We search and survey flooded towns for fire services and insurers, and we build our own field equipment. We need a small amphibious tracked robot that takes sonar and cameras from the street into the water and back.

1. Volume is 25 a year. Aim for 14,000 euros each in parts and labour, with under 30,000 euros of tooling in all.
2. It weighs 16 kg ready to work. Either side has a handhold that bears 170 N.
3. Ready to work, it passes an 800 mm doorway. Packed, it fits a van shelf 1,000 mm long with 650 mm headroom.
4. It keeps up with a walking crew at 5 km/h, and climbs and holds on a wet 20 degree ramp.
5. It goes from driving to swimming and back without help, and holds its place in a current of 1 m/s.
6. It is sealed to IP68 at 5 m, in silty and brackish water, and is hosed down after use.
7. It runs 3.5 hours in mixed use at a mean draw of 100 W, on 22.2 V lithium-ion to suit our chargers. Crews change battery and fuses in the field, from above.
8. A thermal and a daylight camera look out from at least 600 mm above the ground. They turn 150 degrees to each side and 40 degrees up and down.
9. It carries side-scan sonar to both sides, a depth sounder and hydrophones.
10. It survives these loads:
   - 250 N upward under any one road wheel
   - 150 N upward from a wave on one side
   - 60 N from a hand against the cameras
   - a 100 N knock from astern on whatever drives it in water
11. One button stops every drive. The robot then stays put on the ramp, and its radio stays on.

# The design

**What the brief asks in numbers**

Piece by piece I estimate 18.7 kg (183 N), so I size for that and not for 16 kg.
- Ramp: 183 × sin 20° plus a tenth for rolling is 80 N, or 40 N per track.
- Turning on the spot: 0.6 × 183 × 0.342 / 4 = 9.4 N m, which is 24 N per track at 392 mm gauge.
- Current: about 0.09 m² of wetted front at 1 m/s and a drag factor of 1 gives 45 N.
- Depth: 5 m is 0.049 N/mm², over 6 kN on the lid.

**1. A dry tub inside a flooded shell**

A moulded hull would need a large tool for 25 a year. I weld a tub from laser-cut 5052 sheet, 1.2 and 1.5 mm thick, and hang printed PA12 covers over it that may flood. Two bulkheads and two walls between them form the battery's well and prop the lid. The 6061 rim gets its seal groove after welding, so welding distortion doesn't reach the seal: a 3 mm cord in 2.3 mm depth is squeezed 0.7 mm.

**2. Floats outside the tracks**

The tub displaces about 20 litres, enough to float 18.7 kg, but it is only 264 mm wide and would roll easily under a mast. Two rotomoulded floats, 116 mm across, add about 5 litres each. They make the robot 713 mm wide, inside the doorway.

**3. Track drives**

Each track has a 100 W brushless gearmotor of 16:1.
- **Speed:** a 14-tooth sprocket at 31.75 mm pitch moves 444.5 mm a turn. At 235 rpm that is 6.3 km/h.
- **Torque:** the ramp needs 40 N × 70.7 mm = 2.8 N m, against 3.2 rated and 6 peak.
- **Holding:** a power-off brake of 0.25 N m holds 4 N m at the sprocket. The ramp asks 2.2.
- **Bearings:** 250 N on the sprocket puts about 740 N on the outer 6001, against roughly 2 kN static.
- **Sealing:** two lip seals and an O-ring sit in a cartridge that comes out whole.

**4. Wheels without springs**

At walking pace I accept rigid running gear and save the mass. Pairs of wheels sit on fixed bogies. A 250 N kerb under the outer tyre's edge stresses the axle to about 180 MPa where its 8 mm bearing seat begins, and to about 190 beside the bogie, where the M6 thread hollows it; 6061-T6 yields near 275. The idlers' axles are tied by a tube and slide 6 mm either way on jack screws.

**5. Thrusters that change height**

Fixed high, the ducts' bores start 263 mm above the ground and the waterline is near 175, so they would run dry. Fixed low, their lowest ribs would hang 1 mm above the ground and strike every kerb. So both stand on a yoke that turns half round behind the stern, from 327 to 73 mm axis height.
- The thrusters weigh under 1 kg at 127 mm, so the swing needs about 1.2 N m. The worm gearmotor gives 4 and locks itself.
- Thrust runs parallel to the swing axis and doesn't load the gear.
- Two propellers at 35 N give 70 N against the 45 N of drag.
- In shallow water the yoke stops at 105 degrees. The lower bore's top is then at 148 mm, under the surface as the tracks float off. From 0.24 m of water both go right down.

**6. A folding mast**

A fixed mast of this height stands 701 mm tall and misses the shelf. A telescope needs large sliding seals in silty water. Two links fold the head to about 590 mm, and only the knee actuator's small rod slides in a seal.

| Axis | Needs | Has |
|---|---|---|
| Foot, worm gearmotor | about 2.4 N m, with links and head leaning aft | 4 N m |
| Knee, screw actuator | about 1.2 N m | 200 N × 51 mm = 10 N m at its shortest arm |
| Tilt, planetary motor | up to 0.7 N m of weight, with the head lying flat, and 0.5 of drag | 1.5 N m |
| Pan, same motor | mostly friction | 1.5 N m |

A hand's 60 N at the lens makes 6 N m at the neck, and on one camera pod 2.9 N m about the pan; the motors' peak is 1.8. So tilt and pan each have a clutch that slips at 1.8 N m, and the foot has a limiter at 8, to spare the gears.

**7. Energy and wiring**

The 22.2 V, 16 Ah pack holds 355 Wh. It stands in its well under a sealed service hatch and the deck hatch: twelve screws, all from above, open the way to pack and fuses. The stop button opens a contactor that feeds all motors, so the brakes close while the logic rail keeps the radio alive. Every lead leaving the tub ends in a keyed plug. The mast's trunk and the thrusters' leads run in free loops, so that folding and swinging don't pull on them.

**8. Sonar**

The side-scan bars sit on the outer frames at 138 mm height, between the track's runs. At that height they are wet when afloat, and they face 30 degrees down to look under the floats. The sounder looks through the floor, and the hydrophones sit on the tub's bow.

**Making**

- Tub sheets, bogies, outer frames, side panels: 5052, laser-cut, folded where needed, anodised.
- Rim, mast links, cheeks, service hatch, rail brackets: 6061, milled.
- Bosses, axles, cartridges, motor sleeves, rail posts: 6061, turned. Seal sleeves: stainless 420, turned, hardened and ground. Shafts and pins: stainless 316, turned.
- Road wheels: acetal, turned. Sprocket halves: HDPE, turned and milled.
- Covers, ducts, propellers, head: PA12, powder printed and painted. This suits skins of about 1.5 mm and needs no draft.
- Rails: 6063 tube, bent no tighter than 28 mm.
- Tooled: tracks and tyres (moulded rubber), floats (rotomoulded), dome (formed polycarbonate).
- Bought: motors, actuator, bearings, seals, plugs, cameras, sonar, pack, controllers.

**Assembly and service**

1. Weld the tub, then machine rim, motor cups and bogie squares, and test it empty.
2. Fit sockets and gearmotors, then the electronics tray; plug in the lid's leads, close it and add the bow plate.
3. Add cartridges, bogies, idlers, inner sprocket halves, tracks, outer halves; tension.
4. Add outer frames, sonar, swing, nose and rear cover.
5. Build the mast on the bench and bolt it on; then fit mid cover, hood, rails, thrusters and floats. The rails' posts drop in through the covers and are screwed from under the rim.
6. Put in fuses and pack, close both hatches and draw a vacuum.
7. Lash the tub down and pull each rail upward at mid-span with 275 N. Then free it and hang the robot from each rail in turn, low over a mat.

**Check against the brief**

The changes to the rails, the yoke, the pack and the tilt under 2, 5, 7 and 8 are still to be worked out. The model below doesn't have them yet and must not be released without them.

1. Cost: not costed. Sheet, turning and printing serve it, with tools only for tracks, tyres, floats and dome. Parts and labour must be priced against 14,000 euros, and those tools against 30,000, before release.
2. Mass: missed, 18.7 kg estimated against 16. I see no cheap way to save 2.7 kg, and denser cells will add some; can the crews work with a little over 18.7? Handhold: missed, because fingers don't fit under the rails. Their underside is at 339.6 mm and the deck at 333, which leaves under 7, and a gloved hand needs about 35. The rails must stand some 30 mm higher, and their brackets and posts have to be worked out again for that. Their strength is to be tested, with a proof load of 275 N on each rail, one and a half times the robot's 183 N.
   - A robot that tears loose falls on its carrier, so no printed part holds the rails. Each has two milled brackets on 8 mm posts, which pass through the covers and are screwed to the tub's rim.
   - At 183 N mid-span the rail's 1.65 mm wall reaches about 87 MPa. A wall of 0.9 mm would reach 133, and 6063-T6 may yield at 170.
   - If one carrier lets go, the robot hangs aslant from one rail. That bends each post with about 8 N m, or 170 MPa with no help from the cover; 6061-T6 yields near 275. The post also pries on its foot's edge, 3.6 mm from the middle, and pulls the M4 screw there with at least 2.2 kN, or 250 MPa. That screw must be of grade A4-70, which yields at 450. It and the rim beside its weld are the places to watch.
   - Pulled straight up, 275 N bends each post with only 3.8 N m. So the robot is also hung from each rail in turn.
3. Doorway: met, 713 mm. Shelf: met, 873 mm long and about 590 high.
4. Speed: met, 6.3 km/h at rated speed. Ramp: torque met; grip on wet ground to be tested.
5. Ground to water, and current: to be tested, but the current is missed in the shallows. Between 0.19 and 0.24 m only one thruster is wet, about 100 mm off centre, so it steers poorly there, and its 35 N loses to 45 N of drag. The yoke must be reworked to put both ducts under as soon as the tracks lift; its ground clearance has to be worked out.
6. IP68 at 5 m: to be tested. Silt, brackish water and hosing: not shown yet. Seal wear and corrosion need a trial, above all on the 420 sleeves, which can pit in salt water.
7. Run time: to be tested. 355 Wh over 100 W is 3.55 hours, with no reserve for an old pack; full thrust takes 236 W at the propellers and empties it in under 1.5 hours. The pack already fills its well, so it needs denser cells to cover ageing: 20 Ah at 22.2 V is 444 Wh, and still 355 when a fifth is lost. Whether such cells fit the same case and give 50 A must be checked with the pack's maker. Battery access: met.
8. Cameras: height met, lenses at 654 and 665 mm; turning met, 168 degrees each way. Looking up and down is met ahead, with 45 degrees, but missed to the side: the pan sits on the tilt, which there only rolls the picture. The tilt must move above the pan; the folded height has to be worked out again. Holding full tilt without power leans on gear friction as well as the drag ring; to be tested.
9. Sonar: met, all three kinds are fitted.
10. Loads: to be tested.
    - The bogies' lightening holes are the first place to watch under the kerb load. It acts 64 mm outside the plate's middle, and bends and twists the plate with 16 N m. The stress at the holes has to be worked out before release, and they must go if it nears the 193 MPa at which 5052-H32 yields.
    - The wave gives about 55 MPa at the float posts' welds.
    - The knock gives about 45 MPa in the swing's boom at a duct's middle, and 65 at its far rim. It also pries on the two M4 inserts in the duct's printed foot, with about 0.6 kN each, or 0.95 from the upper rim. Their pull-out strength must be measured, and both foot and yoke made longer fore and aft if they fall short.
   - A hand's 60 N on one camera pod turns the pan with 2.9 N m, over its motor's peak of 1.8. The clutches of pan and tilt slip before that, at 1.8 N m; how far their tolerance rings stray from it is to be tested.
    - At peak thrust the printed duct may give 1.5 mm of its 2.4 mm blade gap, by estimate.
11. Stop: met for the drives, the radio and the holding torque, 4 N m against 2.2; grip on the wet ramp to be tested.

design.py (build123d, millimetres) builds the pieces and their assembly, and ends with product, the parts list, where each made piece names the folder of its shop programs. Its other words: bodies: what moves as one, the first standing still; joins: how the copies of a body hold; joints: a tree, each at 0 in the pose drawn; stops: copies that meet at the end of a range; loops: pins that close a linkage; couples: gears, screws, belts and cables; cables: drawn only; order: each copy with the way it comes from, and how far; show: about six seconds of the product at work; yearly: how many are made in a year; spec: the ratings, loads, sizes and flows of such a product; drives: what moves each axis; tools: tool points with their payload. Part 1 of 6:

FILE: design.py
"""An amphibious tracked sonar robot. x runs to its left, y aft, z up."""

import functools
import math

from build123d import *


def polar(radius, angle):
    return radius * math.cos(math.radians(angle)), radius * math.sin(math.radians(angle))


def circle_of(pcd, count, start=0):
    return [polar(pcd / 2, start + 360 * k / count) for k in range(count)]


# Stock, holes and fits
SIDES, HANDS = (-1, 1), ("right", "left")
SHEET_FINE, SKIN, SHEET_THIN, SHEET = 0.76, 0.91, 1.21, 1.52
PLATE_THIN, PLATE, PLATE_THICK = 3.04, 4.76, 6.35
PITCH = {2: 0.4, 2.5: 0.45, 3: 0.5, 4: 0.7, 5: 0.8, 6: 1, 10: 1.5}
CLEAR = {2: 2.4, 2.2: 2.6, 2.5: 2.9, 2.9: 3.4, 3: 3.4, 3.5: 4, 4: 4.5, 5: 5.5, 6: 6.6, 10: 10.2}
PILOT = {2.2: 1.7, 2.9: 2.3, 3.5: 2.8}  # for tapping screws
INSERT_D = 5  # heat-set insert M4
SINK_D = 9  # for ISO 10642 M4
PRESS = 0.01  # interference of a bearing on or in metal
PRESS_PLASTIC, PRESS_BUSH = 0.07, 0.02
LEAD_IN = 0.4
EDGE_BREAK = 0.25  # on cut edges that a hand meets; small pieces are tumbled instead

# Tracks
TRACK_X, TRACK_W, BELT_T = 196, 84, 2.5
TRACK_PITCHES = 47
TREAD_H, TREAD_BASE, TREAD_TOP = 9, 10, 6
TREAD_SWEEP, TREAD_KNEE = 10, 24  # a bar runs aslant from the middle, then straight to the edge
LUG_W, LUG_H, LUG_BASE, LUG_TOP = 15, 7, 20, 11  # drive lugs
HORN_W, HORN_H = 5, 13
PLY_T, PLY_W = 0.8, 78  # a band of cords buried in the belt, under the lugs and over the wheels' rims
PLY_PIN, PLY_PIN_EVERY = 4, 4  # the width of the mould's blades that hold it by its edges, and their spacing in pitches

# Toothed end wheels: driven in front, idling behind
END_Y, END_Z, END_D = 251, 146, 139  # the teeth have the track's pitch, 31.75
TEETH, SPOKES = 14, 7
END_RIM_D, END_RIM = 112, (3.5, 13)  # the rim's inside, and its back and face from the track's middle
END_HUB_D, END_HUB_T, END_BORE = 52, 8, 28
RING_T, END_CAP_D = 3, 30
HUB_SCREWS = circle_of(42, 6)
HUB_RELIEFS, HUB_RELIEF_D = circle_of(38, 6, 30), 8  # lightening holes in an idler's hub
HUB_SEAT_D, HUB_BACK, IDLER_BACK, IDLER_MOUTH, HUB_CAP_ROOM = END_BORE - 0.1, -16, -14, -19, 14

# Road wheels
WHEEL_D, WHEEL_W, WHEEL_GAP, WHEEL_PITCH = 80, 60, 18, 114
WHEEL_Z = TREAD_H + BELT_T + WHEEL_D / 2
WHEEL_YS = [(k - 1.5) * WHEEL_PITCH for k in range(4)]
WHEEL_SEAT_D, WHEEL_LIP_D, WHEEL_LIP = 76, 78, 2  # the tyre's seat, and the lip beside it
WHEEL_BEAD_D, WHEEL_BEAD, TYRE_BORE = 77.6, 1, 75.4  # the tyre is stretched over a bead on its other side
TYRE_SPAN = WHEEL_GAP / 2 + WHEEL_BEAD, WHEEL_W / 2 - WHEEL_LIP  # from the track's middle
WHEEL_WEB, WHEEL_CAP_D, WHEEL_PCD = (20, 23), 22, 35
WHEEL_SCREWS = circle_of(WHEEL_PCD, 7, 90)
WHEEL_BORE, WHEEL_HUB_D, WHEEL_FLANGE, WHEEL_CAP_ROOM = 72, 27, WHEEL_WEB[0] - 7, 27
WHEEL_FLOOR, WHEEL_BACK_T, WHEEL_PRESS = -12, 1.5, 0.09
WHEEL_BEARING, AXLE_SEATS = (8, 22, 7), (-8, 9)  # 608, and where the two stand from the track's middle
AXLE_THREAD, AXLE_CLIP, AXLE_GROOVE = 12, AXLE_SEATS[1] + WHEEL_BEARING[2], (7.6, 0.9)  # groove to DIN 471
AXLE_D, AXLE_END = 12, AXLE_CLIP + 2.2
SEAL_SLEEVE, SLEEVE_TIP_D, SLEEVE_CONE = (9.8, AXLE_D, 12), 10.2, 20  # a wheel seal's running face, with the lead-in of DIN 3760
SLEEVE_SEATS = -WHEEL_W / 2 - 1, IDLER_MOUTH - 1  # the shoulder that it is bonded against, on a road wheel's axle and on an idler's
HUB_SEAL, HUB_GROOVE_W, HUB_SPIGOT_BORE = (19.5, 1.5), 2, 17  # an O-ring on the spigot at each end of a road wheel's bore
HUB_SEAL_ZS = (WHEEL_FLOOR + AXLE_SEATS[0]) / 2, (AXLE_CLIP + WHEEL_WEB[0]) / 2
END_PLUG = WHEEL_BEARING[1], 4  # the rubber end cap that shuts an idler's hub

# Bogies and side frames; places are (y, z)
BOGIE_X, OUTER_X = 157, 213
BOGIE_FACE, OUTER_FACE = BOGIE_X + PLATE_THICK, OUTER_X + SHEET
HANGER_AT = [(-107, 92), (107, 92)]
HANGER_W, HANGER_HOLES = 38, [(-13, 23), (13, 23)]
BOGIE_RS, BOGIE_SQUARE, SPACER_D = (13, 8.5), 12, 9.5
BOGIE_WHEELS = [(y - HANGER_AT[0][0], WHEEL_Z - HANGER_AT[0][1]) for y in WHEEL_YS[:2]]
MOUNT_IN = 115  # hanger bosses and float posts reach so far into the tub, each along a frame
HANGER_BOSS_DS, HANGER_BOSS_BORE, HANGER_BOSS_END, HANGER_THREAD = (17.4, 19), (12, 138), BOGIE_FACE - 0.3, 16
POST_DS, POST_BORE, POST_TIP_D, POST_END, POST_THREAD = (16, 17), (13, 196), 9, OUTER_FACE + 5.9, 13
TIE_D, TIE_WALL, TIE_SPIGOT = 19.05, 1.5, (15.9, 102)  # the tube between the idlers' axles, and their ends in it
TENSION_TRAVEL, JACK_X, JACK_L, JACK_SEAT_DEEP = 6, 124.5, 70, 4
SONAR_Z, SONAR_SIZE, SONAR_SCREW_Y = 138, (160, 22, 14), 65
SONAR_ENTRY = (-5, SONAR_Z)

# Floats
FLOAT_X, FLOAT_Z, FLOAT_D = 298, 189, 116
FLOAT_NOSE, FLOAT_TAIL = -278, 242
BAND_YS, BAND_W, BAND_T, BAND_SEAT_D = (-178, 55), 16, 0.5, 111
FLOAT_WALL, POST_AT = 2.5, [(y, FLOAT_Z) for y in BAND_YS]
PAD_CIRCLE = -36, 0, 30  # the back of the saddle's pad, which the band passes round

# Sealed tub, framed for 5 m of water
TUB_X, TUB_BOW, TUB_STERN, TUB_FLOOR = 130.5, -287, 205, 82
TUB_BEND, CHINE_Z, CHINE_RUN = 3, 104, 37
BULKHEAD_YS = BAND_YS[0] - POST_DS[0] / 2, -30  # aft faces
FRAME_YS = HANGER_AT[0][0] - HANGER_BOSS_DS[0] / 2, BAND_YS[1] - POST_DS[0] / 2, HANGER_AT[1][0] + HANGER_BOSS_DS[0] / 2 + SHEET
FRAME_WEB, FRAME_LEG, END_RIB_X, END_RIB_W, DRIVE_WEB_X, DRIVE_WEB_TOP = 19, 15, 43.5, 11, 114, 180
LID_RIB, LID_RIB_WALL, LID_RIB_X, LID_RIB_YS = 12.7, 1.2, 133, (-198, 30, 118)
TUB_FACE, FLOOR_TOP = TUB_X + SHEET, TUB_FLOOR + SHEET_THIN
RIM_TOP, RIM_X, RIM_W, RIM_SCREW_IN = 238, 144, 16, 4.5
RIM_Z, LID_TOP = RIM_TOP - PLATE, RIM_TOP + SHEET
RIM_BOW, RIM_STERN, RIM_SCREW_X = TUB_BOW - 12, TUB_STERN + 12, RIM_X - RIM_SCREW_IN
CORD_D, GROOVE_IN, GROOVE_W, GROOVE_DEEP = 3, 2.5, 4, 2.3  # the lid's seal
TUB_LINE = [(TUB_BOW, RIM_Z), (TUB_BOW, CHINE_Z), (TUB_BOW + CHINE_RUN, TUB_FLOOR), (TUB_STERN - CHINE_RUN, TUB_FLOOR),
            (TUB_STERN, CHINE_Z), (TUB_STERN, RIM_Z)]
LID_HOLES = [(s * RIM_SCREW_X, -272 + 68 * k) for s in SIDES for k in range(8)]
LID_HOLES += [(70 * (k - 1.5), y) for y in (RIM_BOW + RIM_SCREW_IN, RIM_STERN - RIM_SCREW_IN) for k in range(4)]
BRIDGE_HOLES = [LID_HOLES[k] for k in (6, 7, 14, 15)]
FASCIA_HOLES = [LID_HOLES[k] for k in (16, 19)]
WELD_BOSS_D, WELD_BOSS_H = 10, 8
FLOOR_BOSS_D, FLOOR_BOSS_H, FLOOR_THREAD = 7.938, 22, 9
BOSS_PILOT_D, WELD_BOSS_THREAD = 4, 5.8  # each boss stands by a pilot in a hole of the pan
TAB_L, TAB_PLAY = 20, 0.2  # frames, ribs and webs stand by tabs in slots, which are welded shut from outside
FLOOR_TAB_X, SIDE_TAB_Z, RIB_TAB_Z, WEB_TAB_Y = 40, 150, 195, -216
FRAME_SHEETS = [(y - t / 2, t) for ys, t in ((BULKHEAD_YS, SHEET_THIN), (FRAME_YS, SHEET)) for y in ys]  # middle and thickness
RIM_STOCK = PLATE_THICK  # the rim's top and groove are cut together, after welding
ENTRIES = {"stop": (70, 75), "charge": (100, 95), "dome": (0, -235), "right lamp": (-50, -235), "left lamp": (50, -235)}
STERN_ENTRIES = {"right thruster": (-66, 210), "left thruster": (66, 210), "swing": (108, 181), "buoy": (96, 214)}  # (x, z)
SWITCH_AT, TEST_PLUG_AT = (-102, 201), (-80, 175)  # in the stern too, where a hand reaches them
RELIEF_AT, AERIAL_AT, HYDROPHONE_AT, SOUNDER_AT = (62, -108), (-75, 66), (20, 120), (0, 148)
STEM_L, STEM_HEAD = 8, 5  # of all that is screwed through a wall
HULL_COUPLING, TRUNK_COUPLING = (10, 16, 12, 16), (16, 22, 16, 18)  # a socket's stem, flats, coupling thread and height
HULL_PLUG, TRUNK_PLUG = (15, 30), (19, 40)  # diameter, and its tail from the wall

# Track drives, with places along the shaft taken from the robot's middle
GEARBOX_X, GEARBOX_D, GEARBOX_PILOT = 112, 42, 25
GEARBOX_L, TRACK_MOTOR_L, BRAKE_D, BRAKE_L = 41, 48, 39, 14
GEARBOX_SCREWS = circle_of(32, 4, 45)
CUP_D, CUP_NECK_D, CUP_BORE = 58, 47, 42
CUP_FLOOR, CUP_STEP, CUP_MOUTH = 116, 125, 138
CUP_SCREWS, CUP_THREAD = circle_of(50, 4, 45), 8.2
CARTRIDGE_D, CARTRIDGE_NOSE_D, CARTRIDGE_FLANGE, CARTRIDGE_END = 34, 28, 5, 180.5
SPIGOT_END, SPIGOT_GROOVE = 131, (39, (133, 135.65))  # for an O-ring 39 x 2
CLIP_GROOVE = 29.4, 1.3  # DIN 472
DRIVE_BEARING, DRIVE_SEATS = (12, 28, 8), (139, 157)  # 6001
LIP_SEAL = 12, 22, 7  # DIN 3760 AS
SHAFT_START, SHAFT_STEP, SHAFT_END = 127.5, 182, 203.5
SHAFT_NOSE_D, SHAFT_THREAD = 10, 10
INNER_KEY, OUTER_KEY = (4, 10, 2.5, 133.2), (3, 16, 1.8, 193)  # DIN 6885 A: width, length, depth in the shaft, middle
KEYWAYS = (INNER_KEY, DRIVE_BEARING[0]), (OUTER_KEY, SHAFT_NOSE_D)
INNER_SLOT, OUTER_SLOT = (4.02, 7.8), (3.02, 6.4)  # in the hubs: width, and roof from the axis
COUPLING_SPAN, COUPLING_BORE = (CUP_FLOOR - 1, DRIVE_SEATS[0] - 0.5), 12.1  # it floats on both shafts, driven by their keys

# Battery and electronics
BATTERY_SIZE = 50, 130, 150  # it stands on edge in a well, and is drawn up through the hatches
PAD_SIZE, PAD_T, PAD_DY, BUFFER_SIZE, BUFFER_T, CHOCK_H = (50, 50), 25, 36, (110, 14), 3, 50
WELL_X, WELL_YS = BATTERY_SIZE[0] / 2 + BUFFER_T, (BULKHEAD_YS[0], BULKHEAD_YS[1] - SHEET_THIN)  # its inside
WELL_POST, WELL_BARS, WELL_TAB_ZS = 14, (14, 18), (120, 210)  # what its walls keep beside, below and above their windows
BATTERY_Y, BATTERY_Z = WELL_YS[0] + BUFFER_T + BATTERY_SIZE[1] / 2, FLOOR_TOP + PAD_T - 3  # the hatch squeezes the pads
BATTERY_BACK, BATTERY_TOP = BATTERY_Y + BATTERY_SIZE[1] / 2, BATTERY_Z + BATTERY_SIZE[2]
BUFFER_ZS = FLOOR_TOP + FRAME_WEB + WELL_BARS[0] / 2, RIM_TOP - WELL_BARS[1] / 2
WELL_WAY, WELL_WAY_Y, WELL_WAY_R = (2 * WELL_X - 2, 152), -108.5, 5  # the opening in the lid
HATCH_CORD_D, HATCH_GROOVE = 2, (1.5, 4.2, 1.5)  # from and to, outward of the opening, and depth
COAMING_W, COAMING_LUG, COAMING_TOP = 5.7, 4.2, LID_TOP + PLATE
SERVICE_SCREWS = [(s * 35, WELL_WAY_Y + 40 * (k - 1.5)) for s in SIDES for k in range(4)]
SERVICE_FLANGE, SERVICE_WALL, SERVICE_ROOF = 3.8, 1.5, 1.2
SERVICE_ROOM = 13  # its ceiling, above the coaming
FUSE_BLOCK, FUSE_BLOCK_Z, FUSE_WINDOW = (52, 20, 34), 178, (32, 22)  # behind the pack; fuses on top, terminals through the bulkhead
FUSE_Y, FUSE_TOP, FUSE_SUNK = WELL_YS[1] - FUSE_BLOCK[1] / 2, FUSE_BLOCK_Z + FUSE_BLOCK[2], 7
FUSE_SCREWS = [(s * 21, FUSE_BLOCK_Z + FUSE_BLOCK[2] / 2) for s in SIDES]
CARTRIDGE_FUSE, MINI_FUSE, PACK_PLUG = (12, 13, 22), (10.9, 3.8, 16), (21, 10, 26)  # JCASE, ISO 8820-9 mini blade, XT90
FUSE_WAYS = {"Battery plug": (PACK_PLUG, (-14, 2)), "Main fuse": (CARTRIDGE_FUSE, (4.5, 0)), "Logic fuse": (MINI_FUSE, (18.5, -6)),
             "Charge fuse": (MINI_FUSE, (18.5, 0)), "Motor fuse": (MINI_FUSE, (18.5, 6))}
TRAY_SIZE, TRAY_Y, TRAY_Z = (228, 182), 67, FLOOR_TOP + FLOOR_BOSS_H
TRAY_TOP = TRAY_Z + SKIN
TRAY_HOLES = [(s * x, y) for x, y in ((42, -17), (108, 70), (108, 152)) for s in SIDES]
TRAY_WINDOWS = [((60, 46), (-68, 113)), ((52, 42), (72, 113)), ((96, 16), (0, 29)), ((96, 18), (0, 69)),
                ((170, 12), SOUNDER_AT), ((34, 14), (-83, 71)), ((34, 14), (83, 71)),
                *[((34, 26), (s * 82, 2)) for s in SIDES]]
UNITS = {"Track driver": ((60, 40, 16), [(-82, 2), (82, 2)]),  # size, and places on the tray
         "Thruster driver": ((44, 24, 12), [(-90, 46), (90, 46)]),
         "Contactor": ((30, 30, 26), [(18, -2)]),
         "Charge diode": ((36, 24, 10), [(-22, -2)]),
         "Power bar": ((50, 14, 14), [(0, 48)]),
         "Computer": ((90, 62, 30), [(-68, 113)]),
         "Radio modem": ((36, 56, 14), [(4, 113)]),
         "Sonar processor": ((80, 56, 16), [(72, 113)])}
UNIT_HOLE_IN = 6
UNIT_HOLES = [(x + s * (size[0] / 2 - UNIT_HOLE_IN), y) for size, spots in UNITS.values() for x, y in spots for s in SIDES]
BOARD_T, BOARD_SIZE, BOARD_Y, BOARD_LIFT = 1.6, (130, 90), 51, 40
BOARD_HOLES = [(s * 58, k * 22) for s in SIDES for k in SIDES]
BOARD_PLUGS = {"right track": (-54, -38), "supply": (-39, -38), "right lamp": (-25, -38), "dome": (-13, -38), "left lamp": (12, -38),
               "contactor": (24, -38), "left track": (54, -38), "right thruster": (-59, 0), "left thruster": (59, 0),
               "computer": (-50, 38), "stop": (-29, 38), "mast": (0, 38), "modem": (26, 38), "sonar": (37, 38), "swing": (53, 38),
               "drives": (0, -38), "right brake": (-59, -10), "left brake": (59, -10)}
TRUNK_AT = BOARD_PLUGS["mast"][0], BOARD_Y + BOARD_PLUGS["mast"][1]  # the mast's socket stands over its plug on the board

# Shell
WALL, SEAM, CREASE_R = 1.5, 0.4, 7
SHELL_X, SHELL_Z, CREASE_Z = 195, 243, 291  # the flank, its foot and its top
DECK_X, DECK_Z, PLINTH_X, PLINTH_Z = 135, 333, 106, 338
SHOULDER_ANGLE = math.degrees(math.atan2(DECK_Z - CREASE_Z, SHELL_X - DECK_X))
NOSE_X, NOSE_Y, CORNER_Y = 137, -335, -286
FASCIA_Z, BROW_Z, GLACIS_Y = 257, 268, -218
CHIN_X, CHIN_Y, CHIN_Z, CHIN_TOP = 139, -308, 163, 212
STERN_Y, TRANSOM_Y, STERN_STEP = 277, 258, (265, 281)
FRONT_SEAM = [(-145, SHELL_Z - 10), (-145, CREASE_Z), (-132, DECK_Z), (-132, PLINTH_Z + 10)]
REAR_SEAM = [(-10, SHELL_Z - 10), (-10, 250), (20, CREASE_Z), (33, DECK_Z), (33, PLINTH_Z + 10)]
PANEL_Z, PANEL_BEND, PANEL_EDGE = 250, CREASE_R - SKIN, polar(3, -SHOULDER_ANGLE)
PANEL_LINE = [(SHELL_X, PANEL_Z), (SHELL_X, CREASE_Z), (DECK_X + PANEL_EDGE[0], DECK_Z + PANEL_EDGE[1])]
VENT_SIZE, VENT_DOWN, VENT_SLOTS = (132, 52), 38, 3
VENT_SLOT_W, VENT_RAKE, VENT_FLOOR = 10, 7, -7  # a slot's mouth, and how far it runs uphill on its way to the slats' underside
VENT_LIP = 1  # the slats' edges are blunt
VENT_SCREWS, VENT_BACK, FASCIA_EAR_T = [(-75, 0), (75, 0)], 11.5, 4
EAR_SLEEVE = 7, 10, 1  # a compression limiter in each of the fascia's ears: its diameter, and its head's with the thickness
LAMP_RECESS = [(161, 251, 3), (93, 251, 3), (93, 223, 3), (135, 226, 30), (161, 236, 3)]  # corners (x, z, radius)
MESH_RECESS = [(88, 248, 2), (71, 248, 2), (71, 224, 2), (88, 224, 2)]
LAMP_SEAM = [(163.5, 253.5, 4), (93, 253.5, 2), (89, 250.5, 2), (69, 250.5, 2), (69, 220.5, 2), (93, 220.5), (135.5, 223.5, 30), (163.5, 234, 4)]
RECESS_DEEP, CELL_PITCH, SCORE_W, SCORE_DEEP = 4, 7, 0.7, 0.5
HOOD_LINE_YS, HOOD_LINE_Z = (-221, -151), 279
SHOULDER_GROOVE, SHOULDER_GROOVE_W = ((64, 5), (59, -20)), 4  # its ends: y, and up the slope from the brackets' screws
GLACIS_FIELD, GLACIS_FIELD_DOWN = (176, 104), 58  # a sunken field round the vent
HATCH_Y, HATCH_FOOT, HATCH_TOP, HATCH_H = -94, (92, 192), (86, 176), 9
HATCH_SCREWS, HATCH_SEAT = [(s * 33.5, HATCH_Y + k * 89) for k in SIDES for s in SIDES], 2.5
HATCH_WAY, HATCH_NOSE = (82, 167), (56, 183)  # the service hatch passes the one, the battery the other
LAMP_Z, LAMP_H, LAMP_XS, LAMP_SPLIT_X, LAMP_LEAD_X = 243, 7, (101, 156), 138, 118
LAMP_COUPLER = 6.5, 30  # an M5 plug and socket, mated
STOP_Y, STOP_DOWN, CHARGE_AT, PANEL_PAD = 75, 38, (120, 300), 4  # on the left shoulder, and in the transom
BUOY_AT, BUOY_D, BUOY_L, BUOY_R, BUOY_Z = (72, 296), 36, 100, 12, 290  # it stands loose in a cup, and floats out
BUOY_CUP_ZS, TETHER_BIN_D = (SHELL_Z, BUOY_Z + 40), 30
TETHER_D, TETHER_TURNS, TETHER_PITCH = 2, 16, 2.1  # 1.5 m of it lie coiled under the buoy

# Bow
BOW_LINE, BOW_X, BOW_CORNER_R = [(-300, 161), (-300, 99), (-263, 79)], TUB_FACE, 8
LOUVRE_X, LOUVRE_Z, LOUVRE_SIZE = 81.5, 127, (76, 48)
LOUVRE_PROUD, SLATS, SLAT_RAKE, BOW_CHEEK_W = 6, 4, 0.3, 17  # each slat stands further back than the one below
LOUVRE_SCREW_X, LOUVRE_SEAT_T = 25, 3
LOUVRE_SCREWS = [(s * LOUVRE_X + k * LOUVRE_SCREW_X, LOUVRE_Z) for s in SIDES for k in SIDES]
BOW_CHEEK_HOLES, BOW_CHEEK_SEAT = [(-293, 120), (-293, 150)], 5

# Nose dome
DOME_Z, DOME_D, DOME_H, DOME_T = 234, 116, 52, 2
DOME_SKIRT, DOME_SHOULDER, DOME_FLANGE_D = 9, 35, 124.5
BARREL_Y, BARREL_D, BEZEL_T = -339, 137, 5.5
BACK_T, BACK_FLOOR, BACK_ROOM_D, BACK_PILOT = 8, 3, 92, 6.2
BEZEL_SCREWS, BEZEL_SEAT, BEZEL_SINK_D = circle_of(130, 8, 22.5), 3.5 - BACK_T, 5.3  # counterbores to DIN 974
DOME_SEAL = 118, 2  # O-ring
DOME_GROOVE = sum(DOME_SEAL), 2.7, 1.55  # middle diameter, width, depth
DOME_MOUNT_R, DOME_ENTRY = 54, (0, -24)
DOME_MOUNTS = [polar(DOME_MOUNT_R, angle) for angle in (10, 170, 230, 310)]
GRILLE_D, GRILLE_SCREWS = 108, circle_of(100, 4)
BAR_DZ, BAR_SIZE, BAR_BACK, BAR_FACE = 25.5, (88, 14), 7, 14  # the two lamp bars
BAR_LEDS, BAR_PITCH = (14, 2), 5
BAR_BOARD, BAR_PLUG_XS, BAR_SCREW_X = BAR_SIZE, (5, 20), 40
BAR_SCREWS = [(s * BAR_SCREW_X, 0) for s in SIDES]
BAR_HEADS, BAR_HEAD_ROOM = [(x, k * BAR_DZ) for x, _ in BAR_SCREWS for k in SIDES], (6, 2.5)

# Rails
RAIL_D, RAIL_WALL, RAIL_X, RAIL_Z = 12.7, 1.65, 112, 346
RAIL_BEND = 28  # the tightest that the tube bears
GUARD_X, GUARD_Y, GUARD_FOOT = 82, -359, 170
RAIL_LINE = [(RAIL_X, 196, RAIL_Z), (RAIL_X, -210, RAIL_Z), (GUARD_X, GUARD_Y, 277), (GUARD_X, GUARD_Y, 196),
             (GUARD_X, -324, GUARD_FOOT), (GUARD_X, -295, GUARD_FOOT)]
STAY_D, RAIL_STAY_L, RAIL_STAY_COPE = 11.1, 26, RAIL_D + 0.3  # from the rail's middle to the stay's end beside the dome
STAY_DZ = 23.5  # on the straight between two bends
BRACKET_YS, BRACKET_W = (-87, 181), 32
BRACKET_IN, BRACKET_TOP, BRACKET_TOE = 98, 355, (170, 317)
BRACKET_SCREW_DOWN, BRACKET_SCREW_Y, BRACKET_SEAT = 24, 6, 3
COVER_HOLES = [(s * RIM_SCREW_X, y) for y in (-216, -158, BRACKET_YS[0], -30, 26, BRACKET_YS[1]) for s in SIDES]
RAIL_POST_AT = [p for p in COVER_HOLES if p[1] in BRACKET_YS]  # metal posts, which carry the brackets past the covers
RAIL_POST_D, RAIL_POST_THREAD, RAIL_POST_TOP, RAIL_POST_SEAT = 8, 10, DECK_Z + 1, DECK_Z + 4  # the last is for its upper screw's head

# Thrusters
DUCT_X, DUCT_Y, DUCT_Z = 86, 431, 327
DUCT_D, DUCT_L, DUCT_BORE, POD_D = 134, 62, 128, 42
PROP_D, BLADES, PROP_PITCH = 124, 4, 68  # 35 N of thrust at 3 knots, from 0.5 N m at 2250 rpm
BLADE_ROWS = [(19, 19, 3.6), (32, 28, 3.2), (45, 38, 2.8), (54, 39, 2.4), (PROP_D / 2 - 1.5, 24, 2)]  # radius, chord, thickness
STATOR_FACE, STATOR_SCREWS, STATOR_SEAT_T = 16, circle_of(25, 4, 45), 4
BELL_D, BELL_FACE = 35, -14
PROP_PINS, PROP_FACE = circle_of(18, 2), BELL_FACE - 6
PYLON_RS, PYLON_NOSES = (3, 2), (STATOR_FACE + 1, 3)  # radii of nose and tail; where the nose stands at the pod and at the bore
DUCT_LEAD_Y, LEAD_DX = DUCT_Y + STATOR_FACE - 3, -6

# Thruster swing: the yoke carries the ducts high on land, and turns half round to put them under water
SWING_Y, SWING_Z = 228, 200  # the middle of its motor; swung down, the ducts lie half a diameter under water and above the soles
SWING_FEET, SWING_FOOT_T = [(s * END_RIB_X, z) for s in SIDES for z in (160, 222)], 7
SHALLOW_SWING = 105  # degrees; so far it turns with the tracks still on the ground
SWING_SEAT, SWING_PIN_Y, SWING_PIN_D = 5, 247, 3
SWING_BUSH, SWING_BUSH_YS = (16, 18, 12, 24), (255, 309)  # where the two flanges bear
BOOM_D, BOOM_YS, BOOM_BORE, BOOM_SOCKET = 19.05, (242.5, 423), (16, 320), (10, 252)
BOOM_SHOULDER, BOOM_CLIP, BOOM_GROOVE = SWING_BUSH_YS[1] + 1.1, SWING_BUSH_YS[0] - 1.1, (15.2, 1.1)  # groove to DIN 471
YOKE_SIZE, YOKE_WALL, YOKE_X, YOKE_Y, YOKE_ACCESS_D = (19.05, 25.4), 1.5, 101, 410, 8
YOKE_Z, YOKE_BORE, DUCT_SCREW_DX = SWING_Z - YOKE_SIZE[1] / 2, 19.1, 8
YOKE_TOP, YOKE_HOLES = YOKE_Z + YOKE_SIZE[1], [(s * DUCT_X + k * DUCT_SCREW_DX, YOKE_Y) for s in SIDES for k in SIDES]
THRUSTER_LEAD_D, CABLE_TIE_YS = 5, (346, 368)
THRUSTER_LEAD_X = (BOOM_D + THRUSTER_LEAD_D) / 2

# Mast: its axes
FOOT_Y, FOOT_Z = 200, 380
LOWER_L, LOWER_ANGLE = 108, 66.5
CLEVIS_L, CLEVIS_ANGLE = 43, 193.5
KNEE_Y, KNEE_Z = FOOT_Y + polar(LOWER_L, LOWER_ANGLE)[0], FOOT_Z + polar(LOWER_L, LOWER_ANGLE)[1]
NECK_AT, LUG_AT = (-17, 86), (-53, 40)  # from the knee
NECK_Y, NECK_Z = KNEE_Y + NECK_AT[0], KNEE_Z + NECK_AT[1]

# Mast: its foot
BRIDGE_YS, BRIDGE_X, BRIDGE_BEND, BRIDGE_TOP = (130, 244), 66, 2.5, PLINTH_Z - WALL
BRIDGE_LINE = [p for s in SIDES
               for p in [(s * (RIM_X + 2), LID_TOP), (s * (RIM_X - 18), LID_TOP), (s * BRIDGE_X, BRIDGE_TOP - SHEET)][::-s]]
MAST_HOLES = [(s * 56, y) for s in SIDES for y in (160, 238)]
MAST_WAY, MAST_WAY_D, TRUNK_D = (10, 226), TRUNK_PLUG[0] + 2, 7  # the mast's cable passes with its plug on
TRUNK_LOOP_R = 25  # that cable's loop behind the foot, which takes up the folding
FOOT_PLATE_TOP = PLINTH_Z + PLATE_THIN
CHEEK_X, CHEEK_T, CHEEK_R, CHEEK_BASE = 31.5, 20, 24, 34
CHEEK_FOOT, CHEEK_CHAMFER, PIVOT_SEAT = FOOT_PLATE_TOP - FOOT_Z, 1.5, 3
CHEEK_FLOOR, CHEEK_SCREW_Y, CHEEK_THREAD = 1.6, 22, 10
CHEEK_SCREWS = [(s * (CHEEK_X + CHEEK_T / 2), FOOT_Y + k * CHEEK_SCREW_Y) for s in SIDES for k in SIDES]
SHAFT_SQUARE, FOOT_SHAFT_END = 7, CHEEK_X + CHEEK_T - 0.3
CHEEK_BORE, CHEEK_SQUARE = SHAFT_SQUARE + 0.2, SHAFT_SQUARE + 0.04

# Mast: lower link
LOWER_X, LOWER_RS, PLATE_CHAMFER = 24, (23, 13), 1
PLATE_RIM, PLATE_FIELD, PLATE_RECESS = 3, (26, 94), 0.8  # a sunken field in each face, from and to along the link
JUNCTION_X, FIELD_X = LOWER_X + PLATE_RECESS, LOWER_X + PLATE_THICK - PLATE_RECESS  # its floor, inside and outside
FOOT_BUSH, KNEE_BUSH = (10, 12, 7, 18), (10, 12, 10, 18)  # bore, outside, length, flange
WORM_CASE_X, WORM_CASE_R, WORM_OFFSET, WORM_MOTOR_END = 8, 22, 19, 72
LIMITER_D, LIMITER_T, LIMITER_NUT = 22, 4, (17, 3.5)  # disc springs and nut of a worm gear's torque limiter
CLEVIS_T, CLEVIS_BORE = 7, 26
CLEVIS_HOLES, WORM_HOLES = [[polar(18.5, turn + angle) for angle in (-90, 90, 180)] for turn in (0, CLEVIS_ANGLE - LOWER_ANGLE)]
JUNCTION_SPAN, JUNCTION_HOLES = ((30, 66), (-13, 8)), [(61, -8), (52, -8)]
JUNCTION_PLUGS = {"foot": (2.5, 0), "tilt": (-7.5, 6), "pan": (-7.5, -6)}  # M8 sockets in its top: across the link, and x
PLUG_L = 17
SOCKET_WAY, SOCKET_WAY_D, SOCKET_SCREW = (39, 2), 5, (38, -7)
SOCKET_END, SOCKET_LIFT = 44, 6.5

# Mast: upper link and actuator
UPPER_X, FORK_X, WEB_ZS = 19, 10, (43, 61)
NECK_R, KNEE_R, LUG_R = 23, 13, 10
KNEE_X, KNEE_BOSS_D = LOWER_X - 1.2, 20  # each bush's flange runs 0.2 clear of its plate
LINK_RECESS, LINK_RECESS_DEEP = [(1, 19, 4), (0, 62, 4), (-17, 57, 20), (-36, 60, 4), (-41, 36, 4), (-16, 13, 4)], 5.5
LUG_POCKET = -35, 53  # its back and its roof; its corners are round
KNEE_PIN_D, KNEE_PIN_END, PIN_THREAD = 8, LOWER_X + PLATE_THICK - 0.25, 8
PIN_D, PIN_GROOVE = 6, (5, 0.74)  # groove to DIN 6799
RAM_PIN_D, KNEE_JOURNAL, KNEE_SPIGOT = PIN_D - 0.02, KNEE_BUSH[0] - 0.04, KNEE_PIN_D - 0.03
LUG_GRIP, CLEVIS_GRIP = 2 * UPPER_X + 0.15, 2 * (WORM_CASE_X + CLEVIS_T) + 0.15
RAM_D, RAM_TOP, RAM_ROD_D, RAM_ROD_L = 20, 94, 10, 93
RAM_MOTOR_AT, RAM_MOTOR_D, RAM_MOTOR_L, RAM_GEAR_T = (15.5, 11.5), 16, 45, 10  # behind the tube

# Neck
NECK_CAP_T, KNUCKLE_D, KNUCKLE_W, STEM_TOP = 5, 40, 19, 25
NECK_BEARING, NECK_SEAT_X, NECK_WAY_D = (25, 37, 7), 11.2, 33  # 6805
NECK_CAP_SCREWS, NECK_CAP_THREAD = circle_of(41.4, 4, 45), 5.6
CAP_RELIEF, CAP_SEAT, CAP_SINK_D = 0.4, NECK_CAP_T - 2, 4.5  # counterbores to DIN 974, open to the rim
SLEEVE_L, SERVO_SEAT, SERVO_D, SERVO_WALL = 43, 38, 22, 2.5
SERVO_GEAR_L, SERVO_MOTOR_L, SERVO_SEALS_L = 32, 21, 3  # three planetary stages; flat motor with its driver; potted tail
SERVO_TAIL = SERVO_SEAT - SERVO_GEAR_L - SERVO_MOTOR_L - SERVO_SEALS_L  # the tilt's stands out of the neck's far side
SERVO_SCREWS, SERVO_SHAFT_D, SERVO_SHAFT_END = circle_of(17, 3, 60), 6, SLEEVE_L + 4
SLEEVE_D = NECK_BEARING[0] - 0.03  # it slides into its bearings, with retaining compound
SLEEVE_COLLAR = 28.8, SLEEVE_L - UPPER_X - NECK_SEAT_X - NECK_BEARING[2]  # of the tilt's sleeve
DRAG_RING, DRAG_GROOVE, DRAG_BORE = (25, 2), (25.8, (2, 4.65)), 29  # an O-ring whose drag, 0.5 N m, holds the head
TANG_W, TANG_SLOT, HUB_T, HUB_GAP = 4, (9, 4.1), 4, 0.5  # a neck motor's tang stands in a metal hub's slot
CLUTCH_D, CLUTCH_BORE = 18, 20  # a tolerance ring between them slips at 1.8 N m
PAN_HUB, PAN_HUB_R = (30, 24), 4
TILT_STOP, TILT_PIN, TILT_PIN_R = 48, (6, 18), 16  # degrees each way, the dowel, and its tip from the axis
TILT_PIN_FOOT = NECK_AT[1] - TILT_PIN_R - TILT_PIN[1]
PAN_STOP, PAN_PIN, PAN_PIN_R = 171, (3, 10), 24  # the same for the pan
NECK_LEAD_D, LEAD_SLOT_W, PAN_LEAD_Z = 3, 4, 20  # the pan motor's lead lies in slots that are open at one end
SPIGOT_D, SPIGOT_L, STEM_SCREW_Z = 14, 10.5, 20.5
DOG_D, DOG_L, DOG_HOLE_D = 2.5, 1.2, 2.6  # the point of a set screw M4 x 6, ISO 4028

# Head: heights from the top of the collar
PAN_POSE = -12
COLLAR_D, COLLAR_T = 65, 8
COLLAR_SCREWS, COLLAR_SEAT, COLLAR_SINK_D = circle_of(52, 4, 45), 3 - COLLAR_T, 6
HEAD_Z = NECK_Z + STEM_TOP + COLLAR_T
CORE_SIZE, CORE_H, ROOF_ZS, TOP_SEAT = (54, 56), 79, (93, 103), 90
COLUMN_D, COLUMN_ROOT_D, COLUMN_TOP = 38, 29, 89
RIB_PITCH, RIB_GAP = 5.5, 2.5
COLUMN_SCREW_Z = 73  # in a plain band behind the core's front
COLUMN_BAND_Z = 43  # a plain band at the top of the core's window
COLUMN_RIBS = [z for k in range(15) for z in [3 + k * RIB_PITCH]  # where each groove starts
               if abs(z + RIB_GAP / 2 - COLUMN_SCREW_Z) > RIB_PITCH and abs(z + RIB_GAP / 2 - COLUMN_BAND_Z) > RIB_PITCH / 2]
COLUMN_FLOOR, COLUMN_BORES, SLEEVE_FOOT = 4, (10.5, 23), TOP_SEAT + NECK_BEARING[2] - SLEEVE_L  # the motor's plug passes
COLUMN_LEAD_Z, COLUMN_DOG_Z = PAN_LEAD_Z - STEM_TOP - COLLAR_T, STEM_SCREW_Z - STEM_TOP - COLLAR_T
TILT_DOG_Z, PAN_DOG_Z = SLEEVE_L - UPPER_X, COLUMN_SCREW_Z - SLEEVE_FOOT  # along each sleeve
PAN_HUB_Z = TOP_SEAT + NECK_BEARING[2] + HUB_GAP
RIGHT_POD = (41, 44), (-47.7, 56), 52  # width and height, middle, rear end
LEFT_POD = (43, 82), (48.7, 50), 38
POD_GAP, POD_FACE, POD_R, POD_LID_T, POD_RECESS = 0.2, -40, 9, 5, 1.5
POD_FRONT, RIGHT_JOINT, LEFT_JOINT = POD_FACE + POD_RECESS, POD_FACE + POD_LID_T, LEFT_POD[2] - 4
GASKET_T, GASKET_FITTED, POD_PILOT = 1, 0.8, 10
POD_LUG_X, POD_LUG_ZS, POD_LUG_T = 20.5, (45, 67), 4
POD_WAY, POD_WAY_D, POD_LEAD_D = (24, 56), 4.5, 3  # y and z of the lead between the pods, its hole and itself
PLUG_AT = -40, 9
LENS_Z, LENS_D = 67, 26
WINDOW_T, GERMANIUM, GLASS = 2, 4, 1.5  # thickness in the middle, and refractive indices
CAMERA_EARS, CAMERA_EAR_T, CAMERA_SEAT = [(0, 15), (0, -15)], 1.6, 13
FLOOD_Z, FLOOD_LEDS, FLOOD_PITCH = 30, (5, 4), 7
FLOOD_PANE, PANE_T = (37, 31), 1.5
FLOOD_BOARD, FLOOD_RISE, FLOOD_SEAT = (36, 35), 1.5, 8.5
FLOOD_SCREWS = [(-10, 15.5), (10, 15.5)]


# ---------------------------------------------------------------- sketching aids

LOW = (Align.CENTER, Align.CENTER, Align.MIN)
UP, DOWN, FORE, AFT = (0, 0, 1), (0, 0, -1), (0, -1, 0), (0, 1, 0)


def across(side, x, y=0, z=0):
    """The plane at x on that side of the robot, facing outward, with its own y up."""
    return Plane((side * x, y, z), x_dir=(0, side, 0), z_dir=(side, 0, 0))


def facing(way, y, x=0, z=0):
    """The plane at y that faces forward (-1) or aft (1), with its own y up."""
    return Plane((x, y, z), x_dir=(-way, 0, 0), z_dir=(0, way, 0))


def outline(*points, on=Plane.XY):
    """A face through corners (u, v); a third number rounds that corner."""
    with BuildSketch(on) as face:
        Polygon(*[p[:2] for p in points], align=None)
        for p in points:
            if len(p) > 2:
                fillet(face.vertices().sort_by_distance((p[0], p[1], 0))[0], p[2])
    return face.sketch if face.sketch.faces()[0].normal_at().dot(on.z_dir) > 0 else outline(*points[::-1], on=on)


def half_section(*points):
    """Half the section of a round piece, through corners (diameter, z); a third number chamfers that corner."""
    corners = [Vector(p[0] / 2, p[1]) for p in points]
    broken = []
    for k, (p, here) in enumerate(zip(points, corners)):
        near = corners[k - 1], corners[(k + 1) % len(corners)]
        broken += [here + (n - here).normalized() * p[2] for n in near] if len(p) > 2 else [here]
    return outline(*[(v.X, v.Y) for v in broken], on=Plane.XZ)


def tangents(circles):
    """The straight runs of a band laid anticlockwise round circles (u, v, r); it passes inside those of negative radius."""
    runs = []
    for (u0, v0, r0), (u1, v1, r1) in zip(circles, circles[1:] + circles[:1]):
        turn = math.atan2(v1 - v0, u1 - u0) - math.asin((r1 - r0) / math.hypot(u1 - u0, v1 - v0))
        out = Vector(math.sin(turn), -math.cos(turn))
        runs.append((Vector(u0, v0) + out * r0, Vector(u1, v1) + out * r1))
    return runs


def band_line(circles):
    runs, edges = tangents(circles), []
    for (a, b), (c, _) in zip(runs, runs[1:] + runs[:1]):
        edges += [Edge.make_line(a, b), Edge.make_tangent_arc(b, (b - a).normalized(), c)]
    return edges


def wrapped(*circles, on=Plane.XY):
    """The face inside that band."""
    return on * Face(Wire(band_line(list(circles))))


def folded(line, t, radius, on):
    """The section of a sheet whose right-hand face follows the line, bent to that inside radius."""
    points = [Vector(p) for p in line]
    ways = [(b - a).normalized() for a, b in zip(points, points[1:])]
    left = [Vector(-w.Y, w.X) for w in ways]
    near, far = [line[0]], [tuple(points[0] + left[0] * t)[:2]]
    for k in range(1, len(ways)):
        radii = (radius + t, radius) if ways[k - 1].cross(ways[k]).Z > 0 else (radius, radius + t)
        corner = points[k] + (left[k - 1] + left[k]) * (t / (1 + left[k - 1].dot(left[k])))
        near.append((*line[k], radii[0]))
        far.append((corner.X, corner.Y, radii[1]))
    return outline(*near, line[-1], tuple(points[-1] + left[-1] * t)[:2], *far[::-1], on=on)


def slab(size, radius, at=(0, 0), on=Plane.XY):
    """A rectangle with round corners."""
    with BuildSketch(on) as face:
        with Locations(at):
            RectangleRounded(*size, radius)
    return face.sketch


def cells(spots, pitch, web, on=Plane.XY):
    """Honeycomb cells, point up."""
    return [on * Face(Wire.make_polygon([(u + a, v + b) for a, b in circle_of((pitch - web) / math.cos(math.pi / 6), 6, 30)]))
            for u, v in spots]


def comb(pitch, columns, rows):
    return [((i + j % 2 / 2) * pitch, j * pitch * math.cos(math.pi / 6)) for i in range(-columns, columns + 1)
            for j in range(-rows, rows + 1)]


def grid(counts, pitch):
    return [((i - (counts[0] - 1) / 2) * pitch, (j - (counts[1] - 1) / 2) * pitch) for j in range(counts[1]) for i in range(counts[0])]


def boss(d, z0, z1, spots=((0, 0),), on=Plane.XY, mode=Mode.ADD):
    with Locations(*[on.location * Pos(*spot, min(z0, z1)) for spot in spots]):
        Cylinder(d / 2, abs(z1 - z0), align=LOW, mode=mode)


def hole(d, z0, z1, spots=((0, 0),), on=Plane.XY):
    boss(d, z0, z1, spots, on, Mode.SUBTRACT)


def lead_in(d, on=Plane.XY):
    """The chamfer at the mouth of a hole that goes down from a plane's origin."""
    with Locations(on.offset(-LEAD_IN)):
        Cone(d / 2, d / 2 + LEAD_IN, LEAD_IN, align=LOW, mode=Mode.SUBTRACT)

def tapped(size, deep, spots=((0, 0),), on=Plane.XY):
    """Blind threads down from a plane, drilled three pitches deeper."""
    hole(size, -deep, 0, spots, on)
    hole(size - PITCH[size], -deep - 3 * PITCH[size], -deep, spots, on)


def block(xs, ys, zs, on=Plane.XY, mode=Mode.ADD):
    with Locations(on.location * Pos(min(xs), min(ys), min(zs))):
        Box(*(max(span) - min(span) for span in (xs, ys, zs)), align=(Align.MIN,) * 3, mode=mode)


def pocket(xs, ys, zs, on=Plane.XY):
    block(xs, ys, zs, on, Mode.SUBTRACT)


def hexagon(flats, on=Plane.XY):
    return outline(*circle_of(flats / math.cos(math.pi / 6), 6), on=on)


def both(size):
    return -size, size


# ---------------------------------------------------------------- standard parts

def make_screw(d, length, head, key, depth):
    """head: its outline in (diameter, z), from the bearing face up."""
    with BuildPart() as screw:
        revolve(half_section((0, -length), (d, -length, 0.12 * d), (d, 0), *head, (0, head[-1][1])))
        extrude(hexagon(key, Plane.XY.offset(head[-1][1])), -depth, mode=Mode.SUBTRACT)
    return screw.part


def make_cap_screw(d, length):  # ISO 4762
    head, key = {2: (3.8, 1.5), 2.5: (4.5, 2), 3: (5.5, 2.5), 4: (7, 3), 5: (8.5, 4)}[d]
    return make_screw(d, length, [(head, 0), (head, d, 0.1 * d)], key, 0.55 * d)


def make_button_screw(d, length):  # ISO 7380
    head, key = {3: (5.7, 2), 4: (7.6, 2.5), 5: (9.5, 3), 6: (10.5, 4)}[d]
    return make_screw(d, length, [(head, 0), (head, 0.08 * d), (0.85 * head, 0.3 * d), (0.48 * head, 0.55 * d)], key, 0.35 * d)


def make_sunk_screw(d, length):  # ISO 10642
    with BuildPart() as screw:
        revolve(half_section((0, -length), (d, -length, 0.12 * d), (d, -0.62 * d), (2.24 * d, 0), (0, 0)))
        extrude(hexagon(0.625 * d), -0.45 * d, mode=Mode.SUBTRACT)
    return screw.part


def make_tapping_screw(d, length):
    with BuildPart() as screw:
        revolve(half_section((0, -length), (0.2 * d, -length), (d, 0.8 * d - length), (d, 0), (1.9 * d, 0), (1.9 * d, 0.48 * d),
                             (1.25 * d, 0.83 * d), (0, 0.83 * d)))
        pocket(both(0.45 * d), both(0.1 * d), (0.4 * d, d))
        pocket(both(0.1 * d), both(0.45 * d), (0.4 * d, d))
    return screw.part


def make_set_screw(d, length):  # ISO 4026
    with BuildPart() as screw:
        revolve(half_section((0, -length), (d, -length, 0.12 * d), (d, 0), (0, 0)))
        extrude(hexagon(d / 2), -0.58 * d, mode=Mode.SUBTRACT)
    return screw.part


def make_dog_screw():  # ISO 4028 M4 x 6; its shoulder lies on z = 0
    with BuildPart() as screw:
        revolve(half_section((0, -DOG_L), (DOG_D, -DOG_L, 0.2), (DOG_D, 0), (4, 0, 0.4), (4, 6 - DOG_L), (0, 6 - DOG_L)))
        extrude(hexagon(2, Plane.XY.offset(6 - DOG_L)), -2.3, mode=Mode.SUBTRACT)
    return screw.part


def make_dowel(d, length):  # ISO 2338
    with BuildPart() as pin:
        revolve(half_section((0, 0), (d, 0, d / 10), (d, length, d / 10), (0, length)))
    return pin.part


def make_nut(d, flats, height):
    with BuildPart() as nut:
        extrude(hexagon(flats), height)
        hole(d, 0, height)
    return nut.part


def make_ring(bore, outside, height, start=0):
    with BuildPart() as ring:
        boss(outside, start, start + height)
        hole(bore, start, start + height)
    return ring.part


def make_hex_bolt(d, length, flats, height):  # ISO 4017
    with BuildPart() as bolt:
        extrude(hexagon(flats), height)
        revolve(half_section((0, -length), (d, -length, 0.12 * d), (d, 0), (0, 0)))
    return bolt.part


def make_grommet(bore, d, grip):
    with BuildPart() as grommet:
        revolve(half_section((bore, -grip - 2), (d + 4, -grip - 2, 1), (d + 4, -grip), (d, -grip), (d, 0), (d + 4, 0),
                             (d + 4, 2, 1), (bore, 2)))
    return grommet.part


def make_clinch_nut():
    with BuildPart() as nut:
        revolve(half_section((4, -0.9), (5.4, -0.9), (5.4, 0), (7.9, 0), (7.9, 2), (4, 2)))
    return nut.part


def make_bearing_ring(size, outer):
    bore, outside, width = size
    race = bore + 0.32 * (outside - bore)
    with BuildPart() as ring:
        revolve(half_section((race + 0.4, 0), (outside, 0, 0.3), (outside, width, 0.3), (race + 0.4, width)) if outer else
                half_section((bore, 0, 0.3), (race, 0), (race, width), (bore, width, 0.3)))
    return ring.part


def make_o_ring(bore, cord):
    with BuildPart() as ring:
        Torus((bore + cord) / 2, cord / 2)
    return ring.part


def make_circlip(bore, outside, t, gap):
    with BuildPart() as clip:
        add(make_ring(bore, outside, t))
        pocket(both(gap / 2), (-outside, 0), (0, t))
    return clip.part


def make_flanged_bush(size):
    bore, outside, length, flange = size
    with BuildPart() as bush:
        revolve(half_section((bore, 1 - length), (outside, 1 - length, 0.4), (outside, 0), (flange, 0), (flange, 1), (bore, 1)))
    return bush.part


def make_lip_seal():  # z points to its open side, which holds the pressure
    d, outside, w = LIP_SEAL
    with BuildPart() as seal:
        revolve(half_section((outside, 0, 0.4), (outside, w, 0.4), (outside - 2.6, w), (outside - 2.6, 2), (d + 4.5, 2), (d + 4.5, w - 0.4),
                             (d + 3, w - 0.4), (d, 5), (d + 2.8, 2), (d, 0.7), (d, 0.3), (d + 3, 0)))
    return seal.part


def make_key(key):
    with BuildPart() as piece:
        with BuildSketch():
            SlotOverall(key[1], key[0])
        extrude(amount=key[0])
    return piece.part


def stem_body(size, flats, *nose):
    """A threaded stem under a hexagon, which has a groove for its O-ring; nose: the corners above the hexagon."""
    extrude(hexagon(flats), STEM_HEAD)
    revolve(half_section((0, -STEM_L), (size, -STEM_L, 0.6), (size, STEM_HEAD), *nose, (0, nose[-1][1])))
    revolve(half_section((size + 0.6, 0), (size + 4.6, 0), (size + 4.6, 1.15), (size + 0.6, 1.15)), mode=Mode.SUBTRACT)


def make_penetrator():
    with BuildPart() as body:
        stem_body(10, 16, (11, STEM_HEAD), (11, 13, 1))
        hole(6.6, -STEM_L, 13)
    return body.part


def make_test_plug():
    with BuildPart() as body:
        stem_body(10, 16, (11, STEM_HEAD), (11, 7, 1))
    return body.part


def make_relief_valve():
    with BuildPart() as body:
        stem_body(10, 16, (15, STEM_HEAD), (15, 18, 1))
    return body.part


def make_socket(coupling):
    size, flats, thread, top = coupling
    with BuildPart() as body:
        stem_body(size, flats, *[(thread, STEM_HEAD)] * (thread != size), (thread, top, 0.5))
    return body.part


def make_cable_plug(coupling, plug):  # z is the distance from the socket's wall
    (_, _, thread, top), (d, tail), mouth = coupling, plug, STEM_HEAD + 2
    with BuildPart() as body:
        revolve(half_section((thread, mouth), (d, mouth, 0.5), (d, top + 3, 0.5), (d - 3, top + 3), (d - 4, tail - 4), (d - 7, tail),
                             (0, tail), (0, top + 0.5), (thread, top + 0.5)))
    return body.part


def make_bulkhead_puck(d, height):
    """A potted hydrophone, sounder or aerial on an M10 stem, with a groove for its O-ring."""
    with BuildPart() as puck:
        revolve(half_section((0, -STEM_L), (10, -STEM_L, 0.6), (10, 0), (10.6, 0), (10.6, 1.15), (14.6, 1.15), (14.6, 0), (d, 0),
                             (d, height, 2), (0, height)))
    return puck.part


def make_unit(size):
    with BuildPart() as unit:
        extrude(slab(size[:2], 2), size[2])
        chamfer(unit.edges().group_by(Axis.Z)[-1], 1)
        hole(3, 0, 7, [(s * (size[0] / 2 - UNIT_HOLE_IN), 0) for s in SIDES])
    return unit.part


def make_plug_in(size):
    """A fuse or a plug that stands in the fuse block."""
    with BuildPart() as body:
        extrude(slab(size[:2], 1), size[2])
        chamfer(body.edges().group_by(Axis.Z)[0], 0.5)
    return body.part


def make_main_switch():
    with BuildPart() as switch:
        stem_body(10, 16, (10, 8), (17, 8, 0.5), (17, 18, 1))
        for s in SIDES:
            pocket(both(9), (s * 3, s * 9), (11, 18))
    return switch.part


def make_lamp_coupler():
    d, length = LAMP_COUPLER
    with BuildPart() as coupler:
        revolve(half_section((0, -length / 2), (4, -length / 2), (d, -length / 4), (d, length / 4), (4, length / 2), (0, length / 2)))
    return coupler.part


def make_limiter():
    """A headed metal sleeve, through which a screw clamps the lid past a plastic ear."""
    d, head, t = EAR_SLEEVE
    with BuildPart() as limiter:
        revolve(half_section((CLEAR[4], 0), (d, 0, 0.3), (d, FASCIA_EAR_T), (head, FASCIA_EAR_T), (head, FASCIA_EAR_T + t),
                             (CLEAR[4], FASCIA_EAR_T + t)))
    return limiter.part


# ---------------------------------------------------------------- sealed tub

def slots(size, spots, on=Plane.XY):
    """Slots through a sheet for tabs of that size."""
    with Locations(*[on.location * Pos(*spot) for spot in spots]):
        Box(size[0] + TAB_PLAY, size[1] + TAB_PLAY, 4 * SHEET, mode=Mode.SUBTRACT)


def tab(middle):
    return middle - TAB_L / 2, middle + TAB_L / 2


def frame_tabs(t):
    """Two tabs into the floor, and one into each side."""
    for s in SIDES:
        block(tab(s * FLOOR_TAB_X), (TUB_FLOOR, FLOOR_TOP), (0, t))
        block((s * TUB_X, s * TUB_FACE), tab(SIDE_TAB_Z), (0, t))


def make_tub_pan():
    floor, bow, stern = Plane.XY.offset(TUB_FLOOR), facing(-1, TUB_BOW), facing(-1, TUB_STERN)
    with BuildPart() as pan:
        extrude(folded(TUB_LINE, SHEET_THIN, TUB_BEND, Plane.YZ), TUB_X, both=True)
        hole(CLEAR[10], -3, 1, [(s * HYDROPHONE_AT[0], HYDROPHONE_AT[1]) for s in SIDES], bow)
        hole(CLEAR[10], -1, 3, [*STERN_ENTRIES.values(), SWITCH_AT, TEST_PLUG_AT], stern)
        hole(CLEAR[10], -1, 3, [SOUNDER_AT], floor)
        for wall, spots in ((floor, TRAY_HOLES), (bow, LOUVRE_SCREWS), (stern, SWING_FEET + [(s * JACK_X, END_Z) for s in SIDES])):
            hole(BOSS_PILOT_D + TAB_PLAY, -3, 3, spots, wall)
        for y, t in FRAME_SHEETS:
            slots((TAB_L, t), [(s * FLOOR_TAB_X, y) for s in SIDES], floor)
        slots((SHEET_THIN, TAB_L), [(s * (DRIVE_WEB_X + SHEET_THIN / 2), WEB_TAB_Y) for s in SIDES], floor)
        for wall in (bow, stern):
            slots((SHEET, TAB_L), [(s * END_RIB_X, RIB_TAB_Z) for s in SIDES], wall)
    return pan.part


def make_tub_side():
    """Its front edge stands forward of the pan and backs the bow plate; a horn aft carries the idler's axle."""
    (bow, top), (_, knee), (heel_y, heel_z) = BOW_LINE
    horn, slot = END_Y + TENSION_TRAVEL + 18, TIE_SPIGOT[0] / 2 + 0.2
    with BuildPart() as side:
        extrude(outline((TUB_BOW - 2, RIM_Z), (TUB_BOW - 2, top - 1, 2), (bow + SHEET_THIN, top - 1, 2),
                        (bow + SHEET_THIN, knee + 0.75, 3.5), (heel_y - 1.5, heel_z + 2.25, 3), (heel_y + 8, TUB_FLOOR - 2, 3),
                        (TUB_LINE[3][0] + 1, TUB_FLOOR - 2, 3), (TUB_STERN + 2, CHINE_Z - 1), (horn, END_Z - 14, 12),
                        (horn, END_Z + 14, 12), (TUB_STERN + 2, END_Z + 40, 8), (TUB_STERN + 2, RIM_Z)), SHEET)
        extrude(wrapped((END_Y - TENSION_TRAVEL, END_Z, slot), (END_Y + TENSION_TRAVEL, END_Z, slot)), SHEET, mode=Mode.SUBTRACT)
        hole(CUP_D + 0.3, 0, SHEET, [(-END_Y, END_Z)])
        hole(HANGER_BOSS_DS[0] + 0.3, 0, SHEET, HANGER_AT)
        hole(POST_DS[0] + 0.3, 0, SHEET, POST_AT)
        hole(CLEAR[10], 0, SHEET, [SONAR_ENTRY])
        hole(PILOT[2.9], 0, SHEET, BOW_CHEEK_HOLES)
        for y, t in FRAME_SHEETS:
            slots((t, TAB_L), [(y, SIDE_TAB_Z)])
    return side.part


def make_bulkhead():
    """Its wide middle props the lid, with the walls of the battery's well for flanges."""
    inner = RIM_X - RIM_W - 0.5
    with BuildPart() as frame:
        half = [(TUB_X, FLOOR_TOP + 4), (TUB_X - 4, FLOOR_TOP), (4 - TUB_X, FLOOR_TOP), (-TUB_X, FLOOR_TOP + 4), (-TUB_X, RIM_Z),
                (-inner, RIM_Z), (-inner, RIM_TOP), (inner, RIM_TOP), (inner, RIM_Z), (TUB_X, RIM_Z)]
        extrude(outline(*half), SHEET_THIN)
        frame_tabs(SHEET_THIN)
        for s in SIDES:
            window = [(WELL_X + 7, 99, 14), (111, 99, 14), (111, 223, 18), (WELL_X + 7, 223, 14)]
            extrude(outline(*[(s * x, *rest) for x, *rest in window]), SHEET_THIN, mode=Mode.SUBTRACT)
        slots((SHEET_THIN, TAB_L), [(s * (WELL_X + SHEET_THIN / 2), z) for s in SIDES for z in WELL_TAB_ZS])
        extrude(slab(FUSE_WINDOW, 4, (0, FUSE_SCREWS[0][1])), SHEET_THIN, mode=Mode.SUBTRACT)
        hole(CLEAR[3], 0, SHEET_THIN, FUSE_SCREWS)
    return frame.part
